**Kick-off: robot-shaped pan-tilt security camera**

Families want to look in on a room while they are out, but many don't want anything that looks like surveillance standing in it. We will sell them an indoor Wi-Fi security camera in the shape of a small robot figure, which pans and tilts under motor power. It stands on a desk, shelf or low table. We plan 100,000 a year at a factory cost of 14 dollars, to retail near 40.

What it must do:
- Fit a shelf space 140 x 140 mm and 220 mm high in every pose, and weigh no more than 320 g.
- Look round a full circle, and sweep at least 80 degrees in tilt, with 10 or more of them below the horizon.
- Keep up with a person who walks past at 1.2 m/s, 2 m away.
- Show at least 100 degrees in full HD, and a person 8 m away in the dark.
- Carry speech both ways, and record to a microSD card (15 x 11 x 1 mm) that the owner can change.
- Stand on a slope of 10 degrees in any pose.
- Have arms that the owner can pose by hand and that stay put.
- Survive children. At the ends of travel the head takes a twist of 0.3 N m and a hand takes a push of 5 N.
- Show no gap into the works, in any pose.
- Run from our stock 5 V, 2 A adapter with its micro-USB B plug, at 5 W continuous.
- Live indoors, dry, at 0 to 40 °C.

We mould plastics and assemble small electronics by hand at benches. The tool budget allows side slides on four moulds at most, and we have no plastic welding.

**Design reasoning**

**Following a walker from a low table**

A person at 1.2 m/s and 2 m away crosses the view at 1.2/2 = 0.6 rad/s, or 34 degrees a second. That sets the speed of the pan; the tilt needs less. The camera often stands lower than a face, so most of the tilt belongs above the horizon: I take 75 degrees up and 15 down.

Should only a camera ball move inside a fixed helmet, or the whole head? A face opening that still looks like a helmet spans about 58 degrees in height. A moving lens would need a window of 80 degrees before the picture's own height is added, and the face would be gone. So the whole head tilts, and lens, eyes, visor and lamps keep their places behind one window.

The head is a ball 85 mm across, centred 151.5 mm above the table. Pan and tilt cross at its centre, so tilting doesn't lift it. With horns the figure stands 200 mm high.

For the drives I compare hobby servos with small geared steppers. An ordinary servo doesn't turn a full circle and costs more. The 24 mm, 5 V stepper with 1:64 gears gives 44 degrees a second, and 25 mN m to start a load. One type serves both axes. At power-up each runs to its end stop and counts from there, so 14 dollars needn't pay for encoders.

The tilting head should weigh about 86 g. The motor can start it while its centre of gravity lies less than 0.025/(0.086 x 9.81) = 30 mm off the axis, less what friction and leads take. Its place is still to be worked out. About 140 g turns in pan. On a bearing of 11.5 mm mean radius with friction of 0.25, that takes 1.4 N x 0.25 x 11.5 mm = 4 mN m.

The tilt motor sits in the head on a U-shaped yoke, with its shaft on the tilt axis. A linkage from the chest would have to pass the neck beside the wires. An acetal socket on the shaft's flats drives the left ear, and an acetal bush turns on a 6 mm trunnion at the right. Each ends in a square that keys both head shells, horn and ear cap, and one screw clamps that stack.

**A full circle with wires in it**

The pan motor hangs in the chest with its shaft up. It must not carry the head, so the neck has a journal 21.2 mm across in a PA6 seat, and an acetal washer takes the weight. An acetal hub under the journal couples the motor and stops the head from lifting out.

A slip ring with enough ways would eat into the cost target. A harness will do if the head stops at half a turn each way. But a plain pair of lugs, each 24 degrees wide, leaves only 360 - 48 = 312 degrees. So the washer carries a lug of its own. The neck turns 156 degrees, picks that lug up and takes it 24 further, until it meets the seat: 180 each way.

The hand's 0.3 N m puts 0.3/0.0139 = 22 N on these lugs. The smallest contact, 2 x 1.3 mm, sees 8 MPa. The hollow stem, 19 x 7.8 with 1.3 mm walls, sees about 1 MPa in torsion, and 3 MPa in bending when the same twist meets a tilt stop. ABS bears about 40.

Three sleeved leads run from the power board in the waist. They are tied in the chest, lie in a free loop of 78 mm, of which either end of the pan takes 65, and rise through the stem. The way there is 7.3 x 5 mm, so their small plugs pass one after another. In the head they are tied to the yoke, make a loose turn that tilt winds and unwinds, and end under a clamp that keeps movement away from the crimps.

**Closing the slot under the head**

The stem needs a slot through the underside and back of the head. Its ends are the tilt stops. Looking up swings that slot forward until it ends 93 degrees ahead of plumb. A fixed shield on the yoke would close it, but the lens lets it reach only 59 degrees ahead. A thin acetal shutter slides between shield and shell and closes the rest. The head pushes it along, by the visor's edge one way and two lugs the other. With the head fully up the laps are about 2 mm. With it fully down, the shield passes the slot's rear end by 1.4 mm.

**Face and electronics**

The visor is smoked polycarbonate of an infrared-clear grade. Behind it one black mask carries both head boards, clamps visor and eyes, and forms the ring round the lens. A foam ring between lens and bezel keeps lamp glare out. The lens is a 2.8 mm, 110 degree M12 part in a holder with a switched infrared filter. Six infrared LEDs in three strings share 0.19 A. Their board should run about 20 K warm, so the mask has one vent above the lens and one below.

The processor goes in the head, close to the sensor. Card, USB socket and reset sit low in the back, where the owner can reach them and the supply lead doesn't turn.

**Shells, limbs and stance**

At this volume all structural plastics are injection moulded. ABS suits a dry room, takes a polish and can be solvent-cemented, which matters without welding. Walls are about 2 mm. Acetal serves for the washer, the shutter, the bush and the two shaft couplings.

I split head, torso and arms into front and back halves. Neck, shoulders and hips then become notches in the torso's rim, and its halves trap the limbs without slides. The legs stay whole, to keep a seam off the boots, and need slides; so does the yoke.

Each shoulder peg squeezes an O-ring of 1.5 mm cord into a 1.2 mm gap, which holds the pose by friction. A tab on the peg meets ribs at 90 degrees forward and 20 back. A push of 5 N at 55 mm gives up to 44 N at the tab, or about 11 MPa on the smaller contact, 3 x 1.3 mm.

The boots cover 77 x 75 mm, with pads reaching 29 mm ahead of the pan axis and 35 behind. I estimate the centre of gravity at 106 mm up. A slope of 10 degrees moves it 19 mm, which leaves 10 for a head and arms that reach forward. So far I add no ballast.

**Building and opening it**

Visor, eyes, microphone, mask and main board go into the front head shell from behind. The yoke follows with its motor and harness, then the shutter and the rear shell. Horns and ear caps lock the ears. Neck, washer, seat, hub and pan motor are added from below.

The front torso lies face down in a nest and takes legs, head unit, power board and arms. The back, with the speaker on a service loop, closes it with four screws. Those four also open it for repair. The head opens with two screws and the ear caps, whose screws hide under stick-on discs.

**Against the brief**

- Shelf space: met. 125 mm wide over the wrist guards, a head sweep of 125 mm across, 200 mm high, against 140, 140 and 220.
- Mass: 280 g, an estimate to be weighed.
- Range: met, 360 degrees of pan and 90 of tilt, 15 of them down.
- Speed: 44 against 34 degrees a second by the motor's rating; to be tested with the harness fitted.
- Picture: the lens is rated 110 degrees, and the sensor is full HD. Whether that rating is over the width or only the diagonal must be settled with the lens maker. Corners past the bezel, and 8 m at night through the visor, are to be tested.
- Speech and card: provided; sound quality is to be tested.
- Slope: not shown yet. What head and arms take of those 10 mm has to be worked out, then tested; more than that calls for ballast.
- Arms staying put: to be tested, since O-ring friction varies.
- Children: lugs and stem hold by the workings above, and so does the arm's tab in bearing. The tab's root, the yoke, the seat's screws and gears turned backwards by hand are to be tested.
- No gap: met at the head, where the slot stays covered over the whole tilt, though by only about 1 mm at its sides. In the body the speaker's 2 mm holes, the ports and a 0.5 mm ring round the collar stay open; the buyer has to say whether they count. The shield is the weak spot. A finger pushing 30 N through the slot gives about 33 MPa at its root by estimate, close to what ABS bears, and the notch there adds to that. The flanges must be thicker at the yoke's floor before release.
- Power: by estimate 0.5 A x 5 V = 2.5 W at night, and 6.5 W for the moments when both motors run, within the adapter's 10 W but above the 5 W continuous. One motor alone makes it 4.5 W, so the software must keep both from running on together. The average while it follows someone is to be measured.
- Indoor use: there are no weather seals. The warm LED board is to be tested at 40 °C.
- Slides: met, on three moulds of the four allowed.
- Cost: not costed yet, and to be priced against the 14 dollars before tools are ordered. One motor type, no encoders and no slip ring serve it; 34 tapping screws work against it.

Two more points stay open. The motors have no brakes, so only gear friction and the rotors' magnetic detent hold the head when the coils are off. If it sinks at the worst tilt, they must stay on at a lower current. And the harness flexes with every move, so its life needs a test, over a number of moves that the buyer has yet to name.

design.py (build123d, millimetres) builds the pieces and their assembly, and ends with product, the parts list, where each made piece names the folder of its shop programs. Its other words: bodies: what moves as one, the first standing still; joins: how the copies of a body hold; joints: a tree, each at 0 in the pose drawn; holds_by: the pair that keeps a setting, or hand, or load; stops: copies that meet at the end of a range; followers: pushed along until they touch; cables: drawn only; order: each copy with the way it comes from, and how far; show: about six seconds of the product at work; pushed: stays until it is moved on; yearly: how many are made in a year; spec: the ratings, loads, sizes and flows of such a product; drives: what moves each axis; tools: tool points with their payload. Part 1 of 3:

FILE: design.py
"""Robot-shaped pan-tilt Wi-Fi camera. The face looks along -y; +x is the robot's left."""
import math
from functools import cache

from build123d import *


# ---------------------------------------------------------------- moulding and screws
WALL, RIB = 2, 1.2
DRAFT, SKIN_DRAFT, TUBE_DRAFT, PIN_DRAFT = 1, 2, 0.8, 0.6  # degrees on ribs, sculpted skins, screw tubes and long bosses
FIT, RUN = 0.1, 0.15  # play between mouldings, a side: at rest, and where they turn
SCREW, PILOT, SCREW_CLEAR, HEAD_CLEAR = 2.2, 1.75, 2.4, 4.7  # tapping screw ST2.2 and its holes
BOSS, TUBE, TUBE_FLOOR = 4.4, 7.2, 1.6  # screw boss, and the tube that hides a screw's head
SHORT_SCREW, LONG_SCREW = 6.5, 9.5
LIP_H = 1.4  # lip between two shells
FILM = 0.5  # stick-on discs
BOARD_T = 1.2

# ---------------------------------------------------------------- axes
HEAD_Z = 151.5  # pan and tilt meet in the centre of the head
PAN_RANGE, TILT_DOWN, TILT_UP = 180, 15, 75
SHOULDER_Z = 93
LEFT_SWING, RIGHT_SWING = 20, -4
SWING_BACK, SWING_FORWARD = 20, 90

# ---------------------------------------------------------------- geared stepper 24BYJ48
MOTOR_D, MOTOR_H, MOTOR_OFFSET = 24, 19, 6.5
MOTOR_PITCH, MOTOR_HOLE, MOTOR_EAR_W, MOTOR_EAR_T = 31, 4.2, 7, 0.8
MOTOR_BOX_W, MOTOR_BOX_OUT, MOTOR_HUB_D, MOTOR_HUB_H = 14.2, 17, 8, 1.5
SHAFT_D, SHAFT_L, SHAFT_FLATS, FLATS_L, SHAFT_END_ROOM = 5, 10, 3, 6, 0.7  # the shaft stands 10 +-0.5 out
FLATS_PRESS = 0.08  # the sockets are so much narrower than the flats, and have no play
MOTOR_SCREW, MOTOR_SCREW_L, MOTOR_PILOT, MOTOR_BOSS = 2.9, 6.5, 2.3, 6

# ---------------------------------------------------------------- head, from its centre
HEAD_R = 42.5
HEAD_IN = HEAD_R - WALL
OPENING_APEX, OPENING_ANGLE, OPENING_NOSE, OPENING_ROUND = -8.2, 35.5, 3.4, 1.2  # the face opening is a wedge, seen from the side
VISOR_T, VISOR_LAP, VISOR_TAB_X, VISOR_TAB_Y, VISOR_TAB_W = 1.5, 2, 39.6, -5.8, 4
VISOR_PEG, VISOR_PEG_Y, VISOR_PEG_D = (33, 13.2), -18, 2.4  # four pegs keep the visor level
VISOR_IN = HEAD_IN - VISOR_T
EYE_X, EYE_Z, EYE_A, EYE_B, EYE_SLANT = 23.4, -0.4, 4.4, 8.3, 4
EYE_FLANGE = 1
MIC_PORT_W, MIC_PORT_H, MIC_Z = 3.4, 5.8, 33
MIC_D, MIC_H, MIC_PADS, MIC_BOOT_D, MIC_BACK = 4, 1.5, 0.8, 7.8, -16
MIC_GRIP, MIC_SUNK, MIC_LIP_D, MIC_LEAD_IN, SOUND_WAY = 0.3, 2, 3.2, MIC_BOOT_D + 0.5, (3.4, 1.6)
MIC_SLEEVE_D, MIC_SLEEVE_BORE, MIC_FINGER_W, MIC_FINGER_Z = 10.4, 7.6, 6, (27, 31)  # the sleeve squeezes the boot, and a finger of the mask backs it
HEAD_SCREWS, HEAD_JOINT = ((-17, 29), (17, 29)), -10
MASK_SCREWS = ((-8, 25), (8, 25), (-16.5, -23.5), (16.5, -23.5))
MASK_W, MASK_H, MASK_CORNER, MASK_FRONT, MASK_BACK = 60, 40.4, 15.6, -23, -21.4
MASK_VENT, MASK_VENT_Z = (16, 3.6), 14.6  # air passes the LED board from below and leaves above
BEZEL_D, BEZEL_FRONT, BEZEL_STEPS = 18, -40, ((7.6, -39.3), (6.1, -38.8))
LENS_BORE, LENS_GLASS_D = 9.4, 8.6
LENS_TUBE_D, LENS_TUBE_BORE, BEZEL_BACK = 19.6, 15.6, -37.4
LENS_THREAD, LENS_HEAD_D, LENS_HEAD_H, LENS_FRONT, LENS_L = 12, 14, 4, -36.4, 15  # M12 x 0.5 board lens
FOAM_T, FOAM_SQUEEZE = 1.5, 0.5
HOLDER_W, HOLDER_H, HOLDER_TOP, HOLDER_PITCH = 16, 5.5, 12, 20  # M12 lens holder with 20 mm screw spacing
HOLDER_SCREW, HOLDER_SCREW_L, HOLDER_HOLE, HOLDER_SCREWS = 2, 6, 2.2, ((-HOLDER_PITCH / 2, 0), (HOLDER_PITCH / 2, 0))
MAIN_W, MAIN_H, MAIN_FRONT, MAIN_PITCH = 40, 46, -15, 34  # holes on the 34 mm camera-board square
MAIN_SCREWS = tuple((x * MAIN_PITCH / 2, z * MAIN_PITCH / 2) for x in (-1, 1) for z in (-1, 1))
LED_R, LED_W, LED_Z, LED_BORE, LED_FRONT, LED_SCREWS = 23.5, 41, (-15, 19), 20.4, -29.5, ((15, 11.6), (-15, -11.6))
IR_LED_R, IR_LED_ANGLES = 13.6, (-45, 0, 45, 135, 180, 225)  # none stands under the lens, where the slot shield passes
EYE_LED_X, EYE_TUBE_GAP = 18.4, 0.7  # an LED on the main board lights each eye through a tube, which the LED board clears
ANTENNA_W, ANTENNA_Y, ANTENNA_T = 28, (-12, -4), 0.3

# ---------------------------------------------------------------- ears and horns
EAR_X, EAR_BACK, EAR_A, EAR_B, EAR_ROUND, EAR_WALL = 53.2, 2, 12.6, 14, 1.4, 1.7
EAR_DISC_A, EAR_DISC_B = 10.8, 12.2
EAR_BOSS_D, EAR_BOSS_X, EAR_KEY, EAR_KEY_END, EAR_SCREW_X, EAR_HUB_D = 12, 44, 5.5, 46.7, 48.5, 10.4
HORN_X, HORN_LEAN = 43.4, 4.6
# z, front edge, rear edge, outer side, open inner side, fullness on both
HORN = ((7.5, -7.6, 7.6, -6.6, 0, 2.3, 2), (14, -7.6, 7.6, -6.8, 0, 2.3, 2), (22, -7.2, 7.2, -6.6, 0, 2.3, 2), (30, -6.5, 6.5, -5.9, 0, 2.3, 2),
        (38, -5.4, 5.4, -4.9, 0, 2.3, 2), (44.5, -3.7, 3.7, -3.3, 0, 2.2, 2), (47.5, -2.2, 2.2, -1.9, 0, 2.1, 2), (48.5, -0.9, 0.9, -1, 0, 2, 2))
HORN_ROOM = ((10, -6.3, 6.3, -5.3, 0, 2.3, 2), (14, -6.3, 6.3, -5.4, 0, 2.3, 2), (22, -5.9, 5.9, -5.3, 0, 2.3, 2), (30, -5.2, 5.2, -4.6, 0, 2.3, 2),
             (38, -4.1, 4.1, -3.6, 0, 2.3, 2), (43.5, -2.7, 2.7, -2.2, 0, 2.2, 2), (46, -1.5, 1.5, -1.1, 0, 2, 2))
HORN_RIBS = (22.5, 29.5, 36.5)
HORN_ROOT_T, HORN_HEEL_W, HORN_HEEL_H = 1.5, 13, 9.4

# ---------------------------------------------------------------- tilt joint, from the head's centre
CHEEK_IN, CHEEK_OUT, CHEEK_BACK, TILT_MOTOR_X = 21.2, 24.2, 10.1, 28
FLOOR_Z, FLOOR_W, FLOOR_T, STEM_BOSS_H, GUSSET_T, GUSSET_TOP = -31, 13.6, 3, 7.4, 1.6, -14
TRUNNION_D, TRUNNION_SHOULDER, TRUNNION_END = 6, 31, 37
PIVOT_D, PIVOT_FLANGE = 9, 11
STEM_W, STEM_D, STEM_Y, STEM_CORNER, STEM_WALL, STEM_SCREW_X = 19, 7.8, 2, 3.7, 1.3, 5.9
WIRE_W, WIRE_D = 7.3, 5  # the way through the neck passes a 6-way JST SH plug, 7 x 2.8
SHIELD_R, SHIELD_T, SHIELD_W, SHIELD_FRONT, SHIELD_TOP, FLANGE_T = 38.3, 1.4, 23.4, 59, 7.5, 1.9
FRONT_FLANGE, REAR_FLANGE = ((-16, -27), (-21, -24.1), (-29.5, -21.5)), ((22, -19), (30, -6), (33.6, SHIELD_TOP))  # the upper edges of the shield's flanges: y, z
SHUTTER_PLAY, SHUTTER_TRAVEL, SHUTTER_TAIL = 0.4, 53, 67  # degrees that it slides on the shield, and from plumb to its rear end
SHUTTER_IN = SHIELD_R + SHUTTER_PLAY
SHUTTER_R, LIP_R, SHUTTER_W = SHUTTER_IN + SHIELD_T, SHUTTER_IN - SHIELD_T, SHIELD_W + 2 * (SHUTTER_PLAY + SHIELD_T)
SHUTTER_BACK = TILT_UP - SHUTTER_TRAVEL  # how far it slides back in the head
RUNNER_X, RUNNER_R, RUNNER_EDGE = (SHUTTER_W - RIB) / 2, LIP_R - 0.3, ((-14.5, -28.8), (-8, -32.4))  # the mask's two runners behind the shutter's lips
STEM_TOP = FLOOR_Z - SHIELD_T
SLOT_PLAY, STOP_PLAY = 0.7, 0.2

# ---------------------------------------------------------------- pan joint, from the table
COLLAR_R, COLLAR_Z, COLLAR_UNDER, COLLAR_GAP = 15, 110, 108, 0.6
JOURNAL_R, JOURNAL_BORE, JOURNAL_END, THRUST_Z, THRUST_R, WASHER_T = 10.6, 9, 97, 106.4, 12.4, 2
SEAT_TOP = THRUST_Z - WASHER_T
SEAT_T, SEAT_W, SEAT_FRONT, SEAT_BACK, SEAT_CORNER, SEAT_RIB_X, SEAT_NOTCH = 1.8, 39, -19.5, 15.5, 7, 12, 1.5
SEAT_LEDGE, SEAT_LEDGE_H = 4, 7.6  # the four ledges under the seat
SEAT_SCREWS, SEAT_LUG_W = ((16.2, -13, 98.4), (-7, -15.5, 90.2)), 6.4  # the tips of two bosses, where a driver passes bearing and motor posts
STOP_R, STOP_LUG, STOP_GAP = (12.9, 14.9), 24, 0.3  # the stop lugs: radii, degrees of arc, play
LOST_MOTION = PAN_RANGE - 180 + STOP_LUG  # the washer's free turn each way, which gives the pan its full circle
HUB_R, HUB_T, HUB_SCREW_Y, HUB_WIRE_X, HUB_WIRE_W, SOCKET_D = 12.4, 1.8, 7.6, 6.6, 5.4, 8.2
PAN_MOTOR_Z, PAN_MOTOR_TURN, MOTOR_FILM_LAP = 85, -45, 1.5

# ---------------------------------------------------------------- torso, from the table
# z, half width, front, back, fullness in front and behind
TORSO = ((45.2, 8, -13, 9, 3, 3), (46, 10.5, -19, 14, 3, 3), (48.5, 16, -21.3, 17.5, 3, 3), (52, 23, -21.8, 19.5, 2.8, 3),
         (55, 25, -21.8, 20.5, 2.6, 3.2), (59.5, 24.7, -22.4, 21.5, 2.5, 3.5), (63.5, 25.8, -24.8, 22.5, 2.8, 3.5),
         (69, 26.6, -26, 23, 2.9, 3.5), (77, 28.2, -26.5, 23.5, 2.8, 3.5), (83, 29.8, -28.7, 24, 2.6, 3.5),
         (92, 31, -30, 24, 2.4, 3.5), (98, 30.8, -29.3, 23.7, 2.5, 3.3), (102.5, 29.8, -27.6, 22.7, 2.6, 3),
         (106.3, 26.8, -24.5, 20.5, 2.6, 2.7), (108.3, 21.5, -20.5, 18.3, 2.4, 2.4), (109.2, 13, -13, 13, 2, 2))
BELT = ((54.4, 24, -20.8, 19.5, 2.6, 3.2), (55, 26, -23, 21.8, 2.6, 3.2), (58.6, 25.9, -23.3, 22.3, 2.5, 3.4), (59.3, 23.8, -21.4, 20.5, 2.5, 3.4))
HIPS = ((51.4, 20, -20.4, 18, 2.8, 3), (54.3, 27.4, -22.4, 21.2, 2.7, 3), (56, 27.2, -22.3, 21.2, 2.6, 3.2), (56.7, 24, -20.8, 19.5, 2.6, 3.2))
GROOVE_W, GROOVE_DEEP = 0.9, 0.6
CHEST_LINE = ((5.6, 94), (5.3, 102.3), (11.9, 106.2), (12.6, 110))
BELLY_LINE = ((5, 84), (9.5, 77.8), (7.9, 59.6))
GILL_X, GILL_Z, GILL_L, GILL_W, GILL_SLANT = 15.6, (68.5, 72.2, 75.9), 6.5, 1.3, 7
CHEST_DISC_D, CHEST_DISC_Y, CHEST_DISC_Z, CHEST_DISC_LEAN = 16.4, -30.2, 89, 5
BUCKLE_D, BUCKLE_Y, BUCKLE_Z, BUCKLE_DISH = 8.6, -25.6, 56.6, 5.6
PAD_RISE = 1.1
PAD_OUTLINE = ((0, 105.9), (4, 105.3), (13.2, 100.4), (11.6, 98.4), (11.3, 87.4), (13, 85.4), (6, 79.6), (0, 79))  # shoulder pad: depth, z
SHOULDER_X, SHOULDER_R = 33.4, 9.6
SHOULDER_IN, PEG_D, PEG_BORE, PEG_FLANGE_D, PEG_FLANGE_T, TAB_R = 29.3, 7.3, 3, 10, 1.7, 8.6
TAB_W, TAB_L, ARM_STOP_T = 6, 8, 3  # the tab on the peg's flange, and the ribs that it meets
ORING_X, ORING_BORE, ORING_CORD, ORING_GROOVE_D, ORING_GROOVE_W = 31.3, 7, 1.5, 9.7, 2  # O-ring 7 x 1.5
CHEST_SCREW, CHEST_JOINT = (23, 98.2), -9
BELLY_SCREW = (6.5, 52.6)
HIP_SCREW, LUG_W, LUG_T = (19, 55.8), 6, 3.2
SPEAKER_D, SPEAKER_H, SPEAKER_OPEN, SPEAKER_Y, SPEAKER_Z, SPEAKER_PADS = 28, 5, 24, 20, 83, 1.4
SPEAKER_PAD_R, SPEAKER_PAD_H, SPEAKER_WEB, GRILLE_HOLE, GRILLE_PITCH = 9, 3.7, 10.6, 2, 3.4
POWER_W, POWER_FRONT, POWER_SHOULDER, POWER_BACK, POWER_Z, POWER_RIB_X = 39, -12, 13.6, 19.8, 59.8, 16.4
POWER_TONGUE = 15.2  # half the width of the edge that carries the ports
PORT_W, PORT_H, PORT_T, PORT_Y = 33.6, 9, 2.2, 21  # the flat panel with the ports
USB_X, CARD_X, RESET_X = 5.3, -6.8, 12.4  # micro-USB B, microSD, reset pinhole
CARD_SLOT, CARD_RISE = (12, 2), 0.95  # for a microSD card, 11 x 1
SCOOP_R, SCOOP_Y, SCOOP_NOTCH = 10, 19.5, (11.2, 1.8)  # the card latches 1.1 proud of the finger scoop's floor, and trips 0.3 proud

# ---------------------------------------------------------------- plugs, each on its board, and the harness
NECK_PLUGS, PAN_PLUG, SPEAKER_PLUG = ((11.1, 7.2), (16.7, 7.3), (16.7, -1.6)), (10.4, -4.6), (4, 8.8)  # power board: card, supply and drive leads
HEAD_PLUG, TILT_PLUG, MIC_PLUG, ANTENNA_PLUG, LAMP_PLUG = (-16, 0), (-6.4, 10), (-9.4, 17.6), (-1.8, 19.8), (16, -9)  # main board, behind
FILTER_PLUG = (-15.6, 9.8)  # main board, in front
LED_PLUG = (13.6, -10.6)  # LED board, and the mask's window behind it
PLUG_H, PLUG_MOUTH, PLUG_AXIS = 6.3, 3.3, 1.6  # a mated JST SH plug: the height of an upright one; the reach and middle height of a lying one
WIRE, LEAD_D, COAX_D = 0.8, 2.1, 1.1  # a lead of the harness is four to six wires AWG 28, 0.6 across, in a braided sleeve
BUNDLE_D = 4.6  # its three leads together
TIE_POST, TIE_W, TIE_T, TIE_HEAD = (4.4, 1.4), 2.5, 0.9, 3.6  # cable tie 2.5 x 100, and the posts that it binds the harness to
YOKE_TIE_Z, CHEST_TIE, TIE_BACK = -17, (18.4, -9.5, 75.5), 2.5  # a post ends so far past its tie
CLAMP_X, CLAMP_Y, CLAMP_T, CLAMP_SPAN, CLAMP_PITCH, CLAMP_GRIP = (-19.9, -13.6), -2.5, 2.2, 19.6, 4.2, 0.2  # the comb over the head's plug

# ---------------------------------------------------------------- left arm, from the shoulder's axis
ARM_TOP, ARM_SPLAY = (39.5, 0, 3), 15  # the limb hangs outward; its rows run down from its top
# z, inner x, outer x, front, back, fullness in front and behind
UPPER_ARM = ((-23.6, -4.6, 4.8, -5.6, 6, 2.2, 2.2), (-22.3, -6.3, 6.4, -7.2, 7.9, 2.2, 2.2), (-16, -7.7, 6.8, -8.2, 9.2, 2.2, 2.2),
             (-9.5, -7.1, 5.7, -7.6, 8.6, 2.2, 2.2), (-4, -4.8, 3.8, -5.6, 6.2, 2.1, 2.1), (-1, -2.8, 1.8, -3.2, 3.4, 2, 2),
             (0, -1.4, 0.4, -1.2, 1.2, 2, 2))
FOREARM = ((-60, -4, 2.5, -5, 5, 2.6, 2.6), (-54, -7.3, 6, -7.8, 8.4, 2.6, 2.6), (-48, -8.6, 8.4, -9.4, 10, 2.7, 2.7),
           (-41, -9, 9.5, -10.5, 11, 2.8, 2.8), (-33, -9.2, 9.8, -10.8, 11.4, 2.8, 2.8), (-28.6, -9.2, 9.2, -10.2, 10.8, 2.7, 2.7),
           (-26, -7.4, 8.3, -8.4, 9.2, 2.5, 2.5), (-25, -4.6, 5.6, -5.2, 5.6, 2.3, 2.3))
ELBOW_D, ELBOW_Z, STUB_D, WRIST_Z = 12.2, -24.3, 10.6, -47.5
CUFF = ((34, -28.6), (49.6, -26.6), (54.6, -49), (34, -49))  # the sunk field on the inner forearm: x, z
CUFF_DEEP, CUFF_RIBS, CUFF_RIB_W = 0.9, ((46.6, -35.6), (47.4, -40.4)), 2.6
ARM_PINS, ARM_PIN_D = ((43, -10), (49.6, -36)), 1.8
FIST_X, FIST_Y, FIST_W, FIST_D, FIST_H, FINGER = 51, -0.2, 12, 17, 7.6, 4.1
THUMB_X, THUMB_Y, THUMB_L, THUMB_W, THUMB_T, THUMB_SLANT, THUMB_DRAFT = 40.6, -10.9, 10, 3.2, 4, 37, 3
SPIGOT_W, SPIGOT_D, SPIGOT_H = 8, 11, 2.4
GUARD_Y, GUARD_Z, GUARD_T, GUARD_PLATE, GUARD_X, GUARD_LEAN = -1.4, -39.2, 1.4, 8, 62.2, 6
GUARD_TANG, GUARD_WING = (-29.4, -49.4, 4.6), (14, 4.4)

# ---------------------------------------------------------------- left leg, from the table
# z, inner x, outer x, front, back, fullness in front and behind
BOOT = ((-3, 2.1, 38.7, -35.2, 40.2, 3.6, 5), (7, 2.3, 38.5, -35, 40, 3.6, 5), (8.5, 2.35, 38.45, -34.2, 39.9, 3.6, 5),
        (11, 2.4, 38.4, -31.8, 39, 3.6, 5), (12.5, 2.5, 38.3, -30.2, 31, 3.6, 5), (15.3, 2.8, 38, -26.6, 11, 3.6, 5),
        (17.6, 5, 36, -22.2, 6, 3.6, 4), (19.2, 9, 32, -16.5, 4, 3.6, 4))
ANKLE = ((9, 7, 35.5, -15, 36, 5, 5), (22, 7.4, 35.1, -14.8, 29.6, 5, 5))
SHIN = ((21.2, 7.9, 34.6, -14.3, 29, 5, 5), (22.6, 5.9, 35.3, -16.5, 29.6, 5, 5), (34.3, 7.9, 33.6, -14.2, 21, 5, 5), (40, 12.2, 29.6, -9.3, 10.5, 5, 5))
THIGH = ((39, 13, 28.6, -7, 8, 5, 5), (41, 13, 28.6, -7, 8, 5, 5), (41.3, 12, 29.6, -8.8, 9.6, 5, 5), (56, 11.3, 26.4, -7.8, 8.6, 5, 5))
LEG_ROOM = ((4, 8.8, 33.7, -13.2, 36.2, 5, 5), (22, 9.3, 33.2, -12.8, 27.6, 5, 5), (33.4, 10, 31.8, -12.3, 19.4, 5, 5),
            (38.4, 14.5, 27.1, -5.5, 6.5, 5, 5), (54, 14.8, 24.8, -5.2, 6.2, 5, 5))
BOOT_ROOM = ((-1, 3.95, 36.85, -33.4, 38.4, 3.6, 5), (6.6, 4.1, 36.7, -33.2, 38.2, 3.6, 5), (9.5, 4.2, 36.6, -30.8, 37.7, 3.6, 5),
             (11.8, 4.3, 36.5, -28.2, 22.4, 3.6, 5), (13.5, 4.4, 36.4, -26, 10.9, 3.6, 5), (14.8, 4.6, 36.2, -23.9, 7.3, 3.6, 5),
             (16.3, 6.4, 34.6, -20.3, 4.7, 3.6, 4.5), (17.3, 9.1, 31.9, -16.5, 3.4, 3.6, 4))
TOE_CAP_W, TOE_CAP_Z, TOE_CAP_RISE = 19.5, (8.2, 15.8), 0.45
LEG_X, BOOT_Z, HIP_POINT, HIP_SLOPE = 20.4, 0.5, (11.6, 46.1), 25.6
HIP_KEY, HIP_KEY_H = 8, 1.6
KNEE_LINK_W, KNEE_DISC_D, KNEE_DISC_Y, KNEE_DISC_Z, KNEE_LEAN = 4, 8.8, -14.9, 29.2, 11
ANKLE_Y, ANKLE_Z, ANKLE_SEAT, ANKLE_FACE, ANKLE_D, ANKLE_NECK = 15.5, 16.3, 34.5, 37.2, 11.6, 7
ANKLE_PIN, ANKLE_FLOOR = 3.6, 1.6
SOLE_T, SOLE_SCREWS, SOLE_BOSS_Z, FOOT_W, FOOT_D, FOOT_T = 2, (-24, 30), 4.8, 24, 10, 1


# ---------------------------------------------------------------- sculpted bodies
# A row is (z, x0, x1, front y, back y, fullness in front, fullness behind); 2 is an ellipse, 5 nearly square.
# Every section is widest at y = 0 and leans in from there by the draft.
LOW = (Align.CENTER, Align.CENTER, Align.MIN)
HIGH = (Align.CENTER, Align.CENTER, Align.MAX)
FRONT, REAR = -1, 1


def tan(degrees):
    return math.tan(math.radians(degrees))


def polar(radius, degrees):
    return radius * math.cos(math.radians(degrees)), radius * math.sin(math.radians(degrees))


def even(rows, count, curved=True):
    """Rows at even steps, on curves that pass through the given ones and never overshoot them."""
    steps = [math.hypot(b[0] - a[0], max(abs(v - u) for u, v in zip(a[1:5], b[1:5]))) for a, b in zip(rows, rows[1:])]
    rates = [[(v - u) / h for u, v in zip(a, b)] for a, b, h in zip(rows, rows[1:], steps)]
    slopes = [rates[0], *([2 * p * q / (p + q) if p * q > 0 else 0 for p, q in zip(a, b)] for a, b in zip(rates, rates[1:])), rates[-1]]
    out = []
    for i in range(count):
        s, k = i * sum(steps) / (count - 1), 0
        while k < len(steps) - 1 and s > steps[k]:
            s, k = s - steps[k], k + 1
        t, h = s / steps[k], steps[k]
        ways = (slopes[k], slopes[k + 1]) if curved else (rates[k], rates[k])
        out.append([(1 + 2 * t) * (1 - t) ** 2 * a + t * (1 - t) ** 2 * h * p + t * t * (3 - 2 * t) * b + t * t * (t - 1) * h * q for a, b, p, q in zip(rows[k], rows[k + 1], *ways)])
    return out


def inset(rows, wall, curved=True):
    """The rows of the surface that lies one wall further in (further out, if the wall is negative)."""
    fine, out = even(rows, 240, curved), []
    for row in fine:
        if wall > 0 and not fine[0][0] + wall <= row[0] <= fine[-1][0] - wall:
            continue
        near = [(r, math.copysign(math.sqrt(wall**2 - (r[0] - row[0]) ** 2), wall)) for r in fine if abs(r[0] - row[0]) <= abs(wall)]
        least = min if wall > 0 else max
        out.append([row[0], *(way * least(way * r[i] - reach for r, reach in near) for i, way in ((1, -1), (2, 1), (3, -1), (4, 1))), *row[5:]])
    return out


def half_section(row, side):
    z, x0, x1 = row[:3]
    depth, n = (row[3], row[5]) if side == FRONT else (row[4], row[6])
    middle, half, full = (x0 + x1) / 2, (x1 - x0) / 2, (8 * 2 ** (-1 / n) - 4) / 3
    lean = min(tan(SKIN_DRAFT) * abs(depth) * full, half / 4)
    poles = [(half, 0), (half - lean, full * depth), (full * (half - lean), depth)]
    poles += [(-x, y) for x, y in reversed(poles)]
    return Edge.make_bspline([(middle + x, y, z) for x, y in poles], [0, 0, 0, 0, 1, 1, 2, 2, 2, 2], 3)


@cache
def body(rows, side=0, wall=0, ruled=False, count=28):
    """A solid through the rows: whole, or only its FRONT or REAR half; with a wall, the room inside it."""
    if not ruled:
        rows = even(inset(rows, wall) if wall else rows, count, curved=not wall)
    elif wall:
        rows = [(r[0], r[1] + wall, r[2] - wall, r[3] + wall, r[4] - wall, *r[5:]) for r in rows]
    if not side:
        return Solid.make_loft([Wire([half_section(r, FRONT), half_section(r, REAR)]) for r in rows], ruled)
    curves = [half_section(r, side) for r in rows]
    skin = Shell.make_loft([Wire([c]) for c in curves], ruled)
    chords = [Edge.make_line(c @ 0, c @ 1) for c in (curves[0], curves[-1])]
    rims = [e for e in skin.edges() if abs((e @ 0.5).Y) < 1e-4]
    caps = [Face(Wire([curve, chord])) for curve, chord in zip((curves[0], curves[-1]), chords)]
    return Solid(Shell([*skin.faces(), *caps, Face(Wire(rims + chords))])).fix()


def centred(rows):
    """Rows of a body that is the same left and right: (z, half width, front, back, fullness, fullness)."""
    return tuple((z, -half, half, *rest) for z, half, *rest in rows)


# ---------------------------------------------------------------- drafted features
X, Y, Z = Vector(1, 0, 0), Vector(0, 1, 0), Vector(0, 0, 1)
ACROSS = Plane.XZ  # sketches in x and z; extrudes toward the front
SIDEWAYS = Plane.YZ  # sketches in y and z; extrudes toward +x


def pin(start, way, d, length, draft=0):
    """A round boss or core pin, d across at its start, widening by the draft."""
    plane = Plane(start, z_dir=way)
    if not draft:
        return Solid.make_cylinder(d / 2, length, plane)
    return Solid.make_cone(d / 2, d / 2 + length * tan(draft), length, plane)


def blade(start, way, across, w, h, length, draft=DRAFT):
    """A rib or window, w along across and h square to it at its start, widening by the draft."""
    plane, grow = Plane(start, x_dir=across, z_dir=way), 2 * length * tan(draft)
    if not draft:
        return Solid.extrude(Face.make_rect(w, h, plane), plane.z_dir * length)
    near, far = Face.make_rect(w, h, plane), Face.make_rect(w + grow, h + grow, plane.offset(length))
    corners = [[f.outer_wire().edges()[k] @ 0 for k in range(4)] for f in (near, far)]
    sides = [Face(Wire.make_polygon([corners[0][k - 1], corners[0][k], corners[1][k], corners[1][k - 1]])) for k in range(4)]
    return Solid(Shell([near, far, *sides])).fix()


def ball(radius):
    """A sphere whose poles lie on the line of sight and whose seam runs below it."""
    return Solid.make_sphere(radius, Plane((0, 0, 0), x_dir=(0, 0, -1), z_dir=(0, 1, 0)))


def roof(x, z, slope):
    """All that lies above a slanted line through x, z; it falls away to front and back by the draft."""
    with BuildPart() as above:
        with BuildSketch(SIDEWAYS):
            Polygon((-30, -30 * tan(SKIN_DRAFT)), (0, 0), (30, -30 * tan(SKIN_DRAFT)), (30, 30), (-30, 30), align=None)
        extrude(amount=40, both=True)
    return Location((x, 0, z), (0, -slope, 0)) * above.part


def floor_cut(x, z):
    """All that lies below a level line; it rises to front and back by the draft."""
    return roof(x, -z, 0).mirror(Plane.XY)


def pilot(mouth, way, depth, d=PILOT):
    """The cored hole in which a tapping screw forms its thread."""
    return pin(mouth, way, d + 0.05, depth, -PIN_DRAFT)


def screw_boss(x, z, y, length):
    """A boss whose tip lies at y and whose root is toward the front."""
    return pin((x, y, z), -Y, BOSS, length, PIN_DRAFT)


def screw_tube(x, z, y, length):
    """The tube that comes from the back to meet a boss at y."""
    return pin((x, y, z), Y, TUBE, length, TUBE_DRAFT)


def screw_well(x, z, y):
    """The way for a screw and its head down such a tube."""
    return [pin((x, y + TUBE_FLOOR, z), Y, HEAD_CLEAR, 45, TUBE_DRAFT), pin((x, y - 1, z), Y, SCREW_CLEAR, TUBE_FLOOR + 2)]


def shaft_socket(plane):
    """The room for a stepper's shaft, on the plane of its ears; the flats face along the plane's y, and are pressed in."""
    floor, half = SHAFT_L + SHAFT_END_ROOM, (SHAFT_FLATS - FLATS_PRESS) / 2
    mouth = floor - FLATS_L
    with BuildPart() as socket:
        with BuildSketch(SIDEWAYS):
            side = [(SHAFT_D, 0), (SHAFT_D, mouth), (half + 0.4, mouth), (half, mouth + 0.7), (half, floor)]
            Polygon(*side, *[(-y, z) for y, z in reversed(side)], align=None)
        extrude(amount=SHAFT_D, both=True)
        add(pin((0, 0, floor), -Z, SHAFT_D + 0.02, floor), mode=Mode.INTERSECT)  # the seat has no draft
        add(pin((0, 0, mouth), -Z, SHAFT_D + 0.5, mouth, DRAFT))
        with Locations((0, 0, MOTOR_HUB_H)):
            Cone(SHAFT_D / 2 + 0.9, SHAFT_D / 2, 0.9, align=LOW)  # lead-in
    return plane * socket.part


def profile(corners, x0, x1):
    """An outline in y and z, from x0 to x1."""
    with BuildPart() as prism:
        with BuildSketch(SIDEWAYS.offset(x0)):
            make_face(Wire.make_polygon(corners).edges())
        extrude(amount=x1 - x0, dir=X)
    return prism.part


def tie_post(tie, length):
    """A flat post beside the harness, which runs along the plane's z; its root lies length below the plane."""
    wide, thick = TIE_POST
    return tie * blade((0, (BUNDLE_D + thick) / 2 + FIT, TIE_BACK), -Z, X, wide, thick, TIE_BACK + length, PIN_DRAFT)


def both_hands(*shapes):
    return [*shapes, *(s.mirror(Plane.YZ) for s in shapes)]


def other_hand(shape):
    with BuildPart() as piece:
        add(shape.mirror(Plane.YZ))
    return piece.part


# ---------------------------------------------------------------- head
def face_opening(grow=0):
    """The wedge with a round nose that opens the helmet."""
    apex = OPENING_APEX + grow / math.sin(math.radians(OPENING_ANGLE))
    with BuildPart() as wedge:
        with BuildSketch(SIDEWAYS) as side:
            Polygon((apex, 0), (apex - 50, 50 * tan(OPENING_ANGLE)), (apex - 50, -50 * tan(OPENING_ANGLE)), align=None)
            fillet(side.vertices().sort_by(Axis.X)[-1], OPENING_NOSE + grow)
        extrude(amount=50, both=True)
    return wedge.part


def neck_slot(side):
    """The room that the neck's stem sweeps through one shell; its end is the tilt stop."""
    turn = TILT_UP if side == REAR else -TILT_DOWN
    face = STEM_Y + side * (STEM_D / 2 + STOP_PLAY)
    end = [Vector(0, face, -reach).rotate(Axis.X, turn) for reach in (HEAD_R - 8, HEAD_R + 12)]
    corners = [*end, Vector(0, end[1].Y, -HEAD_R - 14), Vector(0, -side * 3, -HEAD_R - 14), Vector(0, -side * 3, end[0].Z)]
    with BuildPart() as slot:
        with BuildSketch(SIDEWAYS):
            Polygon(*[(p.Y, p.Z) for p in corners[::side]], align=None)
        extrude(amount=STEM_W, both=True)
        add(blade((0, side * 60, -30), -side * Y, X, STEM_W + 2 * SLOT_PLAY - 30 * tan(PIN_DRAFT), 80, 64, PIN_DRAFT), mode=Mode.INTERSECT)
        along = (end[1] - end[0]).normalized()
        fillet([e for e in slot.edges() if abs((e % 0.5).dot(along)) > 0.999], STEM_CORNER)
    return slot.part


def radial(angle):
    """The plane through the tilt axis that lies so far ahead of plumb; it faces forward."""
    return Plane((0, 0, 0), x_dir=X, z_dir=(-Y).rotate(Axis.X, -angle))


def ear_keyway():
    return blade((-50, 0, 0), X, Y, EAR_KEY + FIT, EAR_KEY + FIT, 100, 0)


def head_bowl(side):
    """Half of the ball with its ear bosses; the front half carries the lip."""
    middle = HEAD_R - WALL / 2
    with BuildPart() as bowl:
        add(ball(HEAD_R))
        add(pin((-EAR_BOSS_X, 0, 0), X, EAR_BOSS_D, 2 * EAR_BOSS_X))
        chamfer(bowl.edges().filter_by(GeomType.CIRCLE).filter_by(lambda e: abs(abs(e.arc_center.X) - EAR_BOSS_X) < 0.01), 0.4)
        add(ball(HEAD_IN), mode=Mode.SUBTRACT)
        split(bisect_by=ACROSS, keep=Keep.TOP if side == FRONT else Keep.BOTTOM)
        if side == FRONT:
            add(pin((0, 0, 0), Y, 2 * (middle - FIT / 2), LIP_H) - pin((0, 0, 0), Y, 2 * HEAD_IN, LIP_H))
        else:
            add(pin((0, 0, 0), Y, 2 * middle, LIP_H + 0.2), mode=Mode.SUBTRACT)
        add([ear_keyway(), neck_slot(side)], mode=Mode.SUBTRACT)
    return bowl.part


def mic_port(play=0):
    return blade((0, MIC_BACK - 1.5, MIC_Z), -Y, X, MIC_PORT_W + 0.2 + play, MIC_PORT_H + 0.2 + play, 16, -DRAFT)


def make_front_head_shell():
    with BuildPart() as shell:
        add(head_bowl(FRONT))
        add(face_opening(), mode=Mode.SUBTRACT)
        fillet([e for e in shell.edges(Select.LAST) if abs((e @ 0.5).length - HEAD_R) < 0.01 and (e @ 0.5).Y < -9 and abs((e @ 0.5).Z) < 25], OPENING_ROUND)
        inside = [screw_boss(x, z, HEAD_JOINT, 20) for x, z in HEAD_SCREWS] + [screw_boss(x, z, MASK_FRONT, 14) for x, z in MASK_SCREWS]
        inside += [pin((x * VISOR_PEG[0], VISOR_PEG_Y, z * VISOR_PEG[1]), -Y, VISOR_PEG_D, 8, DRAFT) for x in (-1, 1) for z in (-1, 1)]
        inside.append(pin((0, MIC_BACK - 1, MIC_Z), -Y, MIC_SLEEVE_D, 18, DRAFT) - pin((0, MIC_BACK - 1, MIC_Z), -Y, MIC_SLEEVE_BORE, 18, -PIN_DRAFT))
        add([feature & ball(HEAD_R - WALL / 2) for feature in inside])
        add([mic_port(), pin((0, MIC_BACK - 1, MIC_Z), -Y, MIC_LEAD_IN, 1, -25)], mode=Mode.SUBTRACT)  # the port, and the sleeve's lead-in
        add(pin((0, MIC_BACK - 1, MIC_Z), Y, MIC_LEAD_IN, 2, DRAFT), mode=Mode.SUBTRACT)  # which runs out of the crown toward the core
        add([pilot((x, HEAD_JOINT, z), -Y, 10.5) for x, z in HEAD_SCREWS], mode=Mode.SUBTRACT)
        add([pilot((x, MASK_FRONT, z), -Y, 5.8) for x, z in MASK_SCREWS], mode=Mode.SUBTRACT)
    return shell.part


def make_rear_head_shell():
    with BuildPart() as shell:
        add(head_bowl(REAR))
        for x, z in HEAD_SCREWS:
            add(screw_tube(x, z, HEAD_JOINT, 45) & ball(HEAD_R - WALL / 2))
            add(screw_well(x, z, HEAD_JOINT), mode=Mode.SUBTRACT)
        lug = blade((SHUTTER_W / 2, LIP_R - 2, RIB), Y, X, 2.6, 2 * RIB + 1, 8).split(radial(-SHUTTER_TAIL - SHUTTER_BACK), Keep.BOTTOM)
        add(both_hands(lug & ball(HEAD_R - WALL / 2)))  # takes the shutter along as the head looks up
    return shell.part


def eye_prism(grow=0):
    """The left eye's oval, drawn along the line of sight."""
    with BuildPart() as prism:
        with BuildSketch(ACROSS.offset(15)):
            with Locations((EYE_X, EYE_Z)):
                Ellipse(EYE_B + grow, EYE_A + grow, rotation=90 - EYE_SLANT)
        extrude(amount=30)
    return prism.part


def eye_cone(grow, draft=DRAFT):
    """The same oval, widening by the draft from the eye to behind the mask."""
    ahead, behind = -34, MASK_BACK + 1
    with BuildPart() as cone:
        for y, more in ((ahead, grow), (behind, grow + (behind - ahead) * tan(draft))):
            with BuildSketch(ACROSS.offset(-y)):
                with Locations((EYE_X, EYE_Z)):
                    Ellipse(EYE_B + more, EYE_A + more, rotation=90 - EYE_SLANT)
        loft(ruled=True)
    return cone.part


def mic_finger_face(shift=0):
    """The front of the finger that rises from the mask to the back of the microphone's boot: y, z."""
    return [(MASK_FRONT + shift, MASK_H / 2), *((MIC_BACK + shift, z) for z in MIC_FINGER_Z)]


def make_visor():
    with BuildPart() as visor:
        add(ball(HEAD_IN) - ball(VISOR_IN))
        add(face_opening(VISOR_LAP), mode=Mode.INTERSECT)
        add(blade((VISOR_TAB_X - VISOR_T / 2, VISOR_TAB_Y, 0), -Y, X, VISOR_T, VISOR_TAB_W, 4, 0) & ball(HEAD_IN))  # takes the gate
        add([eye_prism(FIT), eye_prism(FIT).mirror(Plane.YZ)], mode=Mode.SUBTRACT)
        add(pin((0, -30, 0), -Y, BEZEL_D + 2 * FIT, 15), mode=Mode.SUBTRACT)
    return visor.part


def make_left_eye():
    with BuildPart() as eye:
        add(eye_prism() & ball(HEAD_IN + 0.1))
        add(eye_prism(EYE_FLANGE) & ball(VISOR_IN))
        add(ball(VISOR_IN - EYE_FLANGE), mode=Mode.SUBTRACT)
    return eye.part


def make_right_eye():
    return other_hand(make_left_eye())

def make_face_mask():
    """Carries both boards, clamps visor and eyes, backs shutter and microphone, and shows as the stepped ring round the lens."""
    shoulder = -math.sqrt(VISOR_IN**2 - (BEZEL_D / 2 + FIT) ** 2)
    (r1, y1), (r2, y2) = BEZEL_STEPS
    with BuildPart() as mask:
        with BuildSketch(ACROSS.offset(-MASK_BACK)):
            RectangleRounded(MASK_W, MASK_H, MASK_CORNER)
            with Locations(*[(x, z - math.copysign(3, z)) for x, z in MASK_SCREWS]):
                SlotCenterToCenter(6, 6.4, rotation=90)
            with Locations(*MASK_SCREWS):
                Circle(SCREW_CLEAR / 2, mode=Mode.SUBTRACT)
            with Locations(LED_PLUG):
                RectangleRounded(7, 6, 1, mode=Mode.SUBTRACT)
            with Locations((0, MASK_VENT_Z), (0, -MASK_VENT_Z)):
                SlotOverall(*MASK_VENT, mode=Mode.SUBTRACT)
        extrude(amount=MASK_BACK - MASK_FRONT)
        add(pin((0, MASK_FRONT, 0), -Y, LENS_TUBE_D + 0.5, 18, -DRAFT) & ball(VISOR_IN))
        with BuildSketch(Plane.XY):
            Polygon((0, shoulder + 1), (BEZEL_D / 2, shoulder + 1), (BEZEL_D / 2 - 0.08, BEZEL_FRONT + 0.4), (BEZEL_D / 2 - 0.45, BEZEL_FRONT), (r1 + 0.4, BEZEL_FRONT),
                    (r1, y1), (r2 + 0.3, y1), (r2, y2), (LENS_BORE / 2 + 0.4, y2), (LENS_BORE / 2, y2 + 0.4), (0, y2 + 0.4), align=None)
        add(pin((0, shoulder + 0.3, 0), -Y, BEZEL_D - 1, 3), mode=Mode.SUBTRACT)
        revolve(axis=Axis.Y)
        add([pin((0, BEZEL_BACK, 0), Y, LENS_TUBE_BORE, 17, DRAFT), pin((0, -30, 0), -Y, LENS_BORE, 15)], mode=Mode.SUBTRACT)
        add(both_hands(eye_cone(FIT + RIB).split(ACROSS.offset(-MASK_BACK)) & ball(VISOR_IN - EYE_FLANGE)))  # each tube's rim bears on an eye's flange
        add(both_hands(eye_cone(FIT)), mode=Mode.SUBTRACT)
        thick, (knee, top) = MASK_BACK - MASK_FRONT, MIC_FINGER_Z
        finger = [(MASK_FRONT, MASK_H / 2 - 1), *mic_finger_face(), (MIC_BACK + thick, top), (MIC_BACK + thick, knee - 1), (MASK_BACK, MASK_H / 2 - 1)]
        add(profile(finger, -MIC_FINGER_W, MIC_FINGER_W) & blade((0, MASK_FRONT, knee), Y, X, MIC_FINGER_W, 20, 10, -DRAFT))
        root, (tip, _) = 1 - MASK_H / 2, RUNNER_EDGE[-1]
        runner = profile([(MASK_FRONT, root), (MASK_BACK, root), *RUNNER_EDGE, (tip, -HEAD_R), (MASK_FRONT, -HEAD_R)], 0, SHUTTER_W)
        add(both_hands(runner & blade((RUNNER_X, tip, -30), -Y, X, RIB, 30, 16, PIN_DRAFT) & ball(RUNNER_R)))
        for x, z in LED_SCREWS:
            add(pin((x, LED_FRONT + BOARD_T, z), Y, BOSS, MASK_FRONT - LED_FRONT - BOARD_T, DRAFT))
            add(pilot((x, LED_FRONT + BOARD_T, z), Y, 6), mode=Mode.SUBTRACT)
        for x, z in MAIN_SCREWS:
            add(screw_boss(x, z, MAIN_FRONT, MAIN_FRONT - MASK_BACK))
            add(pilot((x, MAIN_FRONT, z), -Y, MAIN_FRONT - MASK_BACK), mode=Mode.SUBTRACT)
    return mask.part


CLAMP_NOTCHES = [(k - 1.5) * CLAMP_PITCH for k in range(4)]  # the harness's three leads, and the tilt motor's


def clamp_arch(grow=0):
    """The room under the harness clamp, for the plug and its wires: y, z."""
    half, top = CLAMP_SPAN / 2 + grow, CLAMP_Y + grow
    side = [(MAIN_FRONT, half), (top, half - (top - MAIN_FRONT) * tan(3))]
    return [*side, *[(y, -z) for y, z in reversed(side)]]


def make_harness_clamp():
    """Bridges the main board's plug and grips the leads' sleeves, so that the tilt doesn't flex the wires at their crimps."""
    (x0, x1), x, back = CLAMP_X, HEAD_PLUG[0], MAIN_FRONT + BOARD_T
    with BuildPart() as clamp:
        add(profile(clamp_arch(SHIELD_T), x0 - 1, x1 + 1).split(ACROSS.offset(-back), Keep.BOTTOM))
        add(blade((x, CLAMP_Y, 0), Y, X, 12, CLAMP_SPAN + 1.4, CLAMP_T, -3))
        add(blade((x, back, 0), Y, X, 12, MAIN_PITCH + 6, RIB, -3))
        add(blade(((x0 + x1) / 2, back, 0), Y, X, x1 - x0, 50, 16, -PIN_DRAFT), mode=Mode.INTERSECT)
        add(profile(clamp_arch(), x0 - 2, x1 + 2), mode=Mode.SUBTRACT)
        with BuildSketch(ACROSS.offset(-back)):
            with Locations(*MAIN_SCREWS[:2]):
                Circle(SCREW_CLEAR / 2)
            with Locations(*[(x, z) for z in CLAMP_NOTCHES]):
                Circle((LEAD_D - CLAMP_GRIP) / 2)
                Polygon((0, -0.7), (1.4, -0.7), (2.6, -1.3), (2.6, 1.3), (1.4, 0.7), (0, 0.7), align=None)  # a lead is pushed in from the side
        extrude(amount=-16, mode=Mode.SUBTRACT)
        for z in CLAMP_NOTCHES:
            add(pin((x, CLAMP_Y + CLAMP_T - 0.5, z), Y, LEAD_D - CLAMP_GRIP - FIT, 0.6, 40), mode=Mode.SUBTRACT)  # bell mouth
    return clamp.part


def make_lens_foam():
    with BuildPart() as foam:
        with BuildSketch():
            Circle(LENS_TUBE_BORE / 2 - 0.2)
            Circle(LENS_GLASS_D / 2 + 0.2, mode=Mode.SUBTRACT)
        extrude(amount=FOAM_T)
    return foam.part


def make_microphone_boot():
    with BuildPart() as boot:
        add(pin((0, MIC_BACK, MIC_Z), -Y, MIC_BOOT_D, 16) & ball(HEAD_IN))
        add(mic_port(0.04) & ball(HEAD_R - 0.1))
        add(pin((0, MIC_BACK - MIC_SUNK + FIT, MIC_Z), -Y, MIC_D - MIC_GRIP, MIC_H + FIT), mode=Mode.SUBTRACT)
        add(pin((0, MIC_BACK - MIC_SUNK + FIT, MIC_Z), Y, MIC_LIP_D, MIC_SUNK, 15), mode=Mode.SUBTRACT)  # a lip closes behind the capsule
        with BuildSketch(ACROSS.offset(-MIC_BACK)):  # the sound way
            with Locations((0, MIC_Z)):
                SlotOverall(*SOUND_WAY, rotation=90)
        extrude(amount=16, mode=Mode.SUBTRACT)
    return boot.part


HORN_PLACE = Location((HORN_X, EAR_BACK, 0), (0, -HORN_LEAN, 0)) * Rot(0, 0, 90)


def make_left_horn():
    with BuildPart() as ribs:
        add(HORN_PLACE * blade((0, -0.5, 28), -Y, X, RIB, 50, 8, PIN_DRAFT))
        add([blade((HORN_X - z * tan(HORN_LEAN) + 0.7, EAR_BACK, z), X, Y, 20, RIB, 8, PIN_DRAFT) for z in HORN_RIBS])
    with BuildPart() as horn:
        add(HORN_PLACE * body(HORN, FRONT, count=14))
        add(HORN_PLACE * body(HORN_ROOM, FRONT, count=14) - ribs.part, mode=Mode.SUBTRACT)
        add(pin((EAR_BOSS_X + HORN_ROOT_T, 0, 0), -X, EAR_BOSS_D + 4.4, 3, DRAFT))  # the cup that binds the two head shells
        add(blade((EAR_BOSS_X + HORN_ROOT_T, EAR_BACK, HORN_HEEL_H - 3), -X, Y, HORN_HEEL_W, 6, 3, DRAFT))  # joins cup and horn over the whole width
        add([pin((EAR_BOSS_X, 0, 0), -X, EAR_BOSS_D + FIT, 4, DRAFT), ear_keyway()], mode=Mode.SUBTRACT)
    return horn.part


def make_right_horn():
    return other_hand(make_left_horn())


def ear_oval(x, grow):
    return Face(Wire([Edge.make_ellipse(EAR_B + grow, EAR_A + grow, Plane((x, EAR_BACK, 0), x_dir=Z, z_dir=X))]))


def horn_notch():
    """The way for the horn through the ear cap's wall, open toward the head."""
    z, x0, x1, high, _, n, _ = HORN[1]
    rows = tuple((level, x0 - 0.4, x1 + 0.4, high - 0.3, 0, n, n) for level in (5, z + 3))
    with BuildPart() as notch:
        add(HORN_PLACE * body(rows, FRONT, ruled=True))
        add(HORN_PLACE * blade((0, 0, (8 + z) / 2), Y, X, x1 - x0 + 0.8, z - 2, 6, SKIN_DRAFT))
    return notch.part


def make_left_ear_cap():
    root, seat = HEAD_R - 5, EAR_BOSS_X + HORN_ROOT_T
    with BuildPart() as cap:
        loft([ear_oval(root, 0.2), ear_oval(EAR_X, -0.1)], ruled=True)
        fillet(cap.edges().group_by(Axis.X)[-1], EAR_ROUND)
        loft([ear_oval(root, 0.2 - EAR_WALL), ear_oval(EAR_X - WALL, -0.1 - EAR_WALL)], ruled=True, mode=Mode.SUBTRACT)
        add([ball(HEAD_R + 0.05), horn_notch()], mode=Mode.SUBTRACT)
        add(pin((seat, 0, 0), X, EAR_HUB_D, EAR_X - WALL - seat, DRAFT))  # clamps horn and shells against the pivot's flange
        add(blade((EAR_SCREW_X - TUBE_FLOOR, 0, 0), -X, Y, EAR_KEY - FIT, EAR_KEY - FIT, 3, 3), mode=Mode.SUBTRACT)
        add([pin((EAR_SCREW_X, 0, 0), X, HEAD_CLEAR, 8, DRAFT), pin((seat, 0, 0), X, SCREW_CLEAR, 8)], mode=Mode.SUBTRACT)
        with BuildSketch(SIDEWAYS.offset(EAR_X - FILM)):
            with Locations((EAR_BACK, 0)):
                Ellipse(EAR_DISC_A + FIT, EAR_DISC_B + FIT)
        extrude(amount=FILM, mode=Mode.SUBTRACT)
    return cap.part


def make_right_ear_cap():
    return other_hand(make_left_ear_cap())


def film_disc(a, b):
    with BuildPart() as disc:
        with BuildSketch():
            Circle(a) if a == b else Ellipse(a, b)
        extrude(amount=FILM)
    return disc.part


def make_ear_disc():
    return film_disc(EAR_DISC_A, EAR_DISC_B)


def make_chest_disc():
    return film_disc(CHEST_DISC_D / 2, CHEST_DISC_D / 2)


def make_knee_disc():
    return film_disc(KNEE_DISC_D / 2, KNEE_DISC_D / 2)


# ---------------------------------------------------------------- tilt joint
TILT_MOTOR = Plane((TILT_MOTOR_X, 0, 0), x_dir=Z, z_dir=X)
PAN_MOTOR = Plane((0, 0, PAN_MOTOR_Z), x_dir=(*polar(1, PAN_MOTOR_TURN), 0), z_dir=Z)
MOTOR_EARS = ((-MOTOR_PITCH / 2, -MOTOR_OFFSET), (MOTOR_PITCH / 2, -MOTOR_OFFSET))
PIVOT_BACK = HEAD_IN - 2.2
YOKE_TIE = Plane((0, STEM_Y + 0.4, YOKE_TIE_Z), x_dir=X, z_dir=Z)
TORSO_TIE = Plane(CHEST_TIE, x_dir=X, z_dir=Y)


def pivot(start):
    """What both tilt pivots share: a sleeve, a flange on the shells' inside, and a square that keys shells, horn and ear cap."""
    with BuildPart() as piece:
        add(pin((PIVOT_BACK, 0, 0), X, PIVOT_FLANGE, 4) & ball(HEAD_IN))
        add(pin((start, 0, 0), X, PIVOT_D - 0.3, PIVOT_BACK - start, DRAFT))
        add(blade((PIVOT_BACK, 0, 0), X, Y, EAR_KEY + 0.04, EAR_KEY + 0.04, EAR_KEY_END - PIVOT_BACK, -PIN_DRAFT))
        chamfer(piece.edges().group_by(Axis.X)[-1], 0.3)
        add(pilot((EAR_KEY_END, 0, 0), -X, 6), mode=Mode.SUBTRACT)
    return piece.part


def make_tilt_socket():
    with BuildPart() as socket:
        add(pivot(TILT_MOTOR_X + MOTOR_HUB_H + 2 * RUN))
        add(shaft_socket(TILT_MOTOR), mode=Mode.SUBTRACT)
    return socket.part


def make_idle_bush():
    start = TRUNNION_SHOULDER + 2 * RUN
    with BuildPart() as bush:
        add(pivot(start))
        add(pin((TRUNNION_END + 4 * RUN, 0, 0), -X, TRUNNION_D + 2 * RUN, 8, PIN_DRAFT), mode=Mode.SUBTRACT)
        add(pin((start + 0.4, 0, 0), -X, TRUNNION_D + 0.4, 0.4, 40), mode=Mode.SUBTRACT)  # lead-in
    return bush.part


def between_cheeks():
    """The room inside the yoke's U."""
    return blade((0, 0, FLOOR_Z + FLOOR_T), Z, X, 2 * CHEEK_IN - 0.9, 80, 70, PIN_DRAFT)


def make_yoke():
    front, back, ear = STEM_Y - FLOOR_W / 2, STEM_Y + FLOOR_W / 2, MOTOR_PITCH / 2
    with BuildPart() as gusset:  # from a screw's boss to the cheek
        with BuildSketch(ACROSS.offset(-STEM_Y)):
            root, tip = STEM_SCREW_X + SCREW / 2 + 0.3, CHEEK_IN + 0.5
            Polygon((root, FLOOR_Z + 2), (tip, FLOOR_Z + 2), (tip, GUSSET_TOP), (root, FLOOR_Z + STEM_BOSS_H - 1), align=None)
        extrude(amount=WALL, both=True)
        add(blade((0, STEM_Y, GUSSET_TOP + 1), -Z, X, 60, GUSSET_T, 20, PIN_DRAFT), mode=Mode.INTERSECT)
    with BuildPart() as yoke:
        with BuildSketch(SIDEWAYS.offset(CHEEK_OUT)) as fork:  # the motor's cheek, a C round its can
            Polygon((front, FLOOR_Z), (back, FLOOR_Z), (CHEEK_BACK, -ear), (CHEEK_BACK, ear), (front, 0), align=None)
            with Locations((MOTOR_OFFSET, 0)):
                Circle(ear + 2)
            with Locations((MOTOR_OFFSET, ear), (MOTOR_OFFSET, -ear)):
                Circle(CHEEK_BACK - MOTOR_OFFSET)
            with Locations((MOTOR_OFFSET, 0)):
                Circle(MOTOR_D / 2 + 0.3, mode=Mode.SUBTRACT)
            with Locations((CHEEK_BACK, 0)):
                Rectangle(20, 40, align=(Align.MIN, Align.CENTER), mode=Mode.SUBTRACT)
        extrude(amount=-4)
        with BuildSketch(SIDEWAYS.offset(-CHEEK_OUT)):  # the idle cheek
            Polygon((front, FLOOR_Z), (back, FLOOR_Z), (PIVOT_D / 2 + 1, 0), (-PIVOT_D / 2 - 1, 0), align=None)
            Circle(PIVOT_D / 2 + 1)
        extrude(amount=4)
        with Locations((0, STEM_Y, FLOOR_Z)):
            Box(2 * CHEEK_OUT, FLOOR_W, FLOOR_T, align=LOW)
            Box(STEM_W, 2 * (CHEEK_BACK - STEM_Y), FLOOR_T, align=LOW)
        chamfer(yoke.edges().filter_by(Axis.Y).group_by(Axis.Z)[0].filter_by(lambda e: abs(e.center().X) > CHEEK_OUT - FIT), 1.5)
        add(between_cheeks(), mode=Mode.SUBTRACT)
        for z in (-ear, ear):
            add(pin((TILT_MOTOR_X - MOTOR_EAR_T, MOTOR_OFFSET, z), -X, MOTOR_BOSS, TILT_MOTOR_X - MOTOR_EAR_T - CHEEK_OUT, DRAFT))
            add(pilot((TILT_MOTOR_X, MOTOR_OFFSET, z), -X, 8, MOTOR_PILOT), mode=Mode.SUBTRACT)
        add(pin((-TRUNNION_SHOULDER, 0, 0), X, PIVOT_D, TRUNNION_SHOULDER - CHEEK_OUT, DRAFT))
        add(pin((-TRUNNION_END, 0, 0), X, TRUNNION_D, TRUNNION_END - TRUNNION_SHOULDER, PIN_DRAFT))
        chamfer(yoke.edges().group_by(Axis.X)[0], 0.3)
        add(pin((-CHEEK_IN + 1, 0, 0), -X, 3, 18, PIN_DRAFT), mode=Mode.SUBTRACT)
        add(both_hands(gusset.part))
        for hand in (-1, 1):
            add(pin((hand * STEM_SCREW_X, STEM_Y, FLOOR_Z + STEM_BOSS_H), -Z, BOSS, 6, DRAFT))
            add(pilot((hand * STEM_SCREW_X, STEM_Y, FLOOR_Z), Z, 8), mode=Mode.SUBTRACT)
            add(blade((hand * (SHIELD_W + RIB) / 2, STEM_Y, FLOOR_Z - 1.2), Z, X, RIB, 6, 1.2))  # locates the shield
        add(tie_post(YOKE_TIE, YOKE_TIE_Z - FLOOR_Z - 1))
        add(wire_way(FLOOR_Z - 1, STEM_BOSS_H + 2, PIN_DRAFT), mode=Mode.SUBTRACT)
    return yoke.part


def stem(z, grow, length):
    """The neck's stem from z down, and with grow the shapes round and inside it."""
    with BuildPart() as piece:
        with BuildSketch(Plane.XY.offset(z)):
            with Locations((0, STEM_Y)):
                RectangleRounded(STEM_W + 2 * grow, STEM_D + 2 * grow, max(STEM_CORNER + grow, 1))
        extrude(amount=-length, taper=-PIN_DRAFT)
    return piece.part


def wire_way(z, length, draft=0):
    with BuildPart() as way:
        with BuildSketch(Plane.XY.offset(z)):
            with Locations((0, STEM_Y)):
                RectangleRounded(WIRE_W, WIRE_D, 1)
        extrude(amount=length, taper=-draft)
    return way.part


def shield_bowl(radius):
    """A bowl that runs on straight above its equator, so that it leaves the mould."""
    x, z = polar(radius, -SKIN_DRAFT)
    with BuildPart() as bowl:
        with BuildSketch(Plane.XZ):
            with BuildLine():
                RadiusArc((0, -radius), (x, z), -radius)
                Polyline((x, z), (x + (SHIELD_TOP - z) * tan(SKIN_DRAFT), SHIELD_TOP), (0, SHIELD_TOP), (0, -radius))
            make_face()
        revolve(axis=Axis.Z)
    return bowl.part


def make_slot_shield():
    """A channel that closes the head's slot behind the neck, and ahead of it as far as the lens allows; the yoke's floor lies between its flanges' steps."""
    edge, deck = polar(SHIELD_R, -90 - SHIELD_FRONT), FLOOR_Z + FLOOR_T
    front, back = STEM_Y - FLOOR_W / 2 - FIT / 2, STEM_Y + FLOOR_W / 2 + FIT / 2
    notch = [(front - FIT, deck - 0.5), (front, FLOOR_Z), (back, FLOOR_Z), (back + FIT, deck)]
    flanges = profile([(-HEAD_R, -HEAD_R), *FRONT_FLANGE[::-1], *notch, *REAR_FLANGE, (HEAD_R, SHIELD_TOP), (HEAD_R, -HEAD_R)], -SHIELD_W, SHIELD_W)
    with BuildPart() as shield:
        add(shield_bowl(SHIELD_R))
        add(shield_bowl(SHIELD_R - SHIELD_T) - (flanges - blade((0, 0, -SHIELD_R), Z, X, SHIELD_W - 2 * FLANGE_T, 100, 50, PIN_DRAFT)), mode=Mode.SUBTRACT)
        add(blade((0, 0, -SHIELD_R - 1), Z, X, SHIELD_W, 100, 50, -PIN_DRAFT), mode=Mode.INTERSECT)
        add(blade((0, -30, edge[1]), Z, X, 40, 40, 40, 0), mode=Mode.SUBTRACT)
        add(stem(FLOOR_Z, SHIELD_T + FIT, 10) & shield_bowl(SHIELD_R - SHIELD_T / 2))  # the saddle
        add([stem(STEM_TOP, FIT, 10), wire_way(STEM_TOP, 3)], mode=Mode.SUBTRACT)
        add([pin((x, STEM_Y, STEM_TOP), Z, SCREW_CLEAR, 3) for x in (-STEM_SCREW_X, STEM_SCREW_X)], mode=Mode.SUBTRACT)
    return shield.part


def shutter_slot(grow=0):
    """The room that the stem sweeps through the shutter."""
    front, rear = (STEM_Y + side * (STEM_D / 2 + STOP_PLAY + grow) for side in (FRONT, REAR))
    near, far = LIP_R - 6, HEAD_R + 2
    end = [Vector(0, rear, -reach).rotate(Axis.X, SHUTTER_TRAVEL) for reach in (far, near)]
    corners = [(front + 0.1, -near), (front - 0.1, -far), (end[0].Y, -far), *((p.Y, p.Z) for p in end)]
    with BuildPart() as slot:
        add(profile(corners, -STEM_W, STEM_W))
        add(blade((0, 0, -8), -Z, X, STEM_W + 2 * (SHUTTER_PLAY + grow), 100, 40, PIN_DRAFT), mode=Mode.INTERSECT)
        ways = [(end[0] - end[1]).normalized(), Z]
        fillet([e for e in slot.edges() if abs((e % 0.5).dot(ways[0])) > 0.99 or abs((e % 0.5).dot(ways[1])) > 0.99 and e.center().Y < 0], STEM_CORNER - 0.7)
    return slot.part
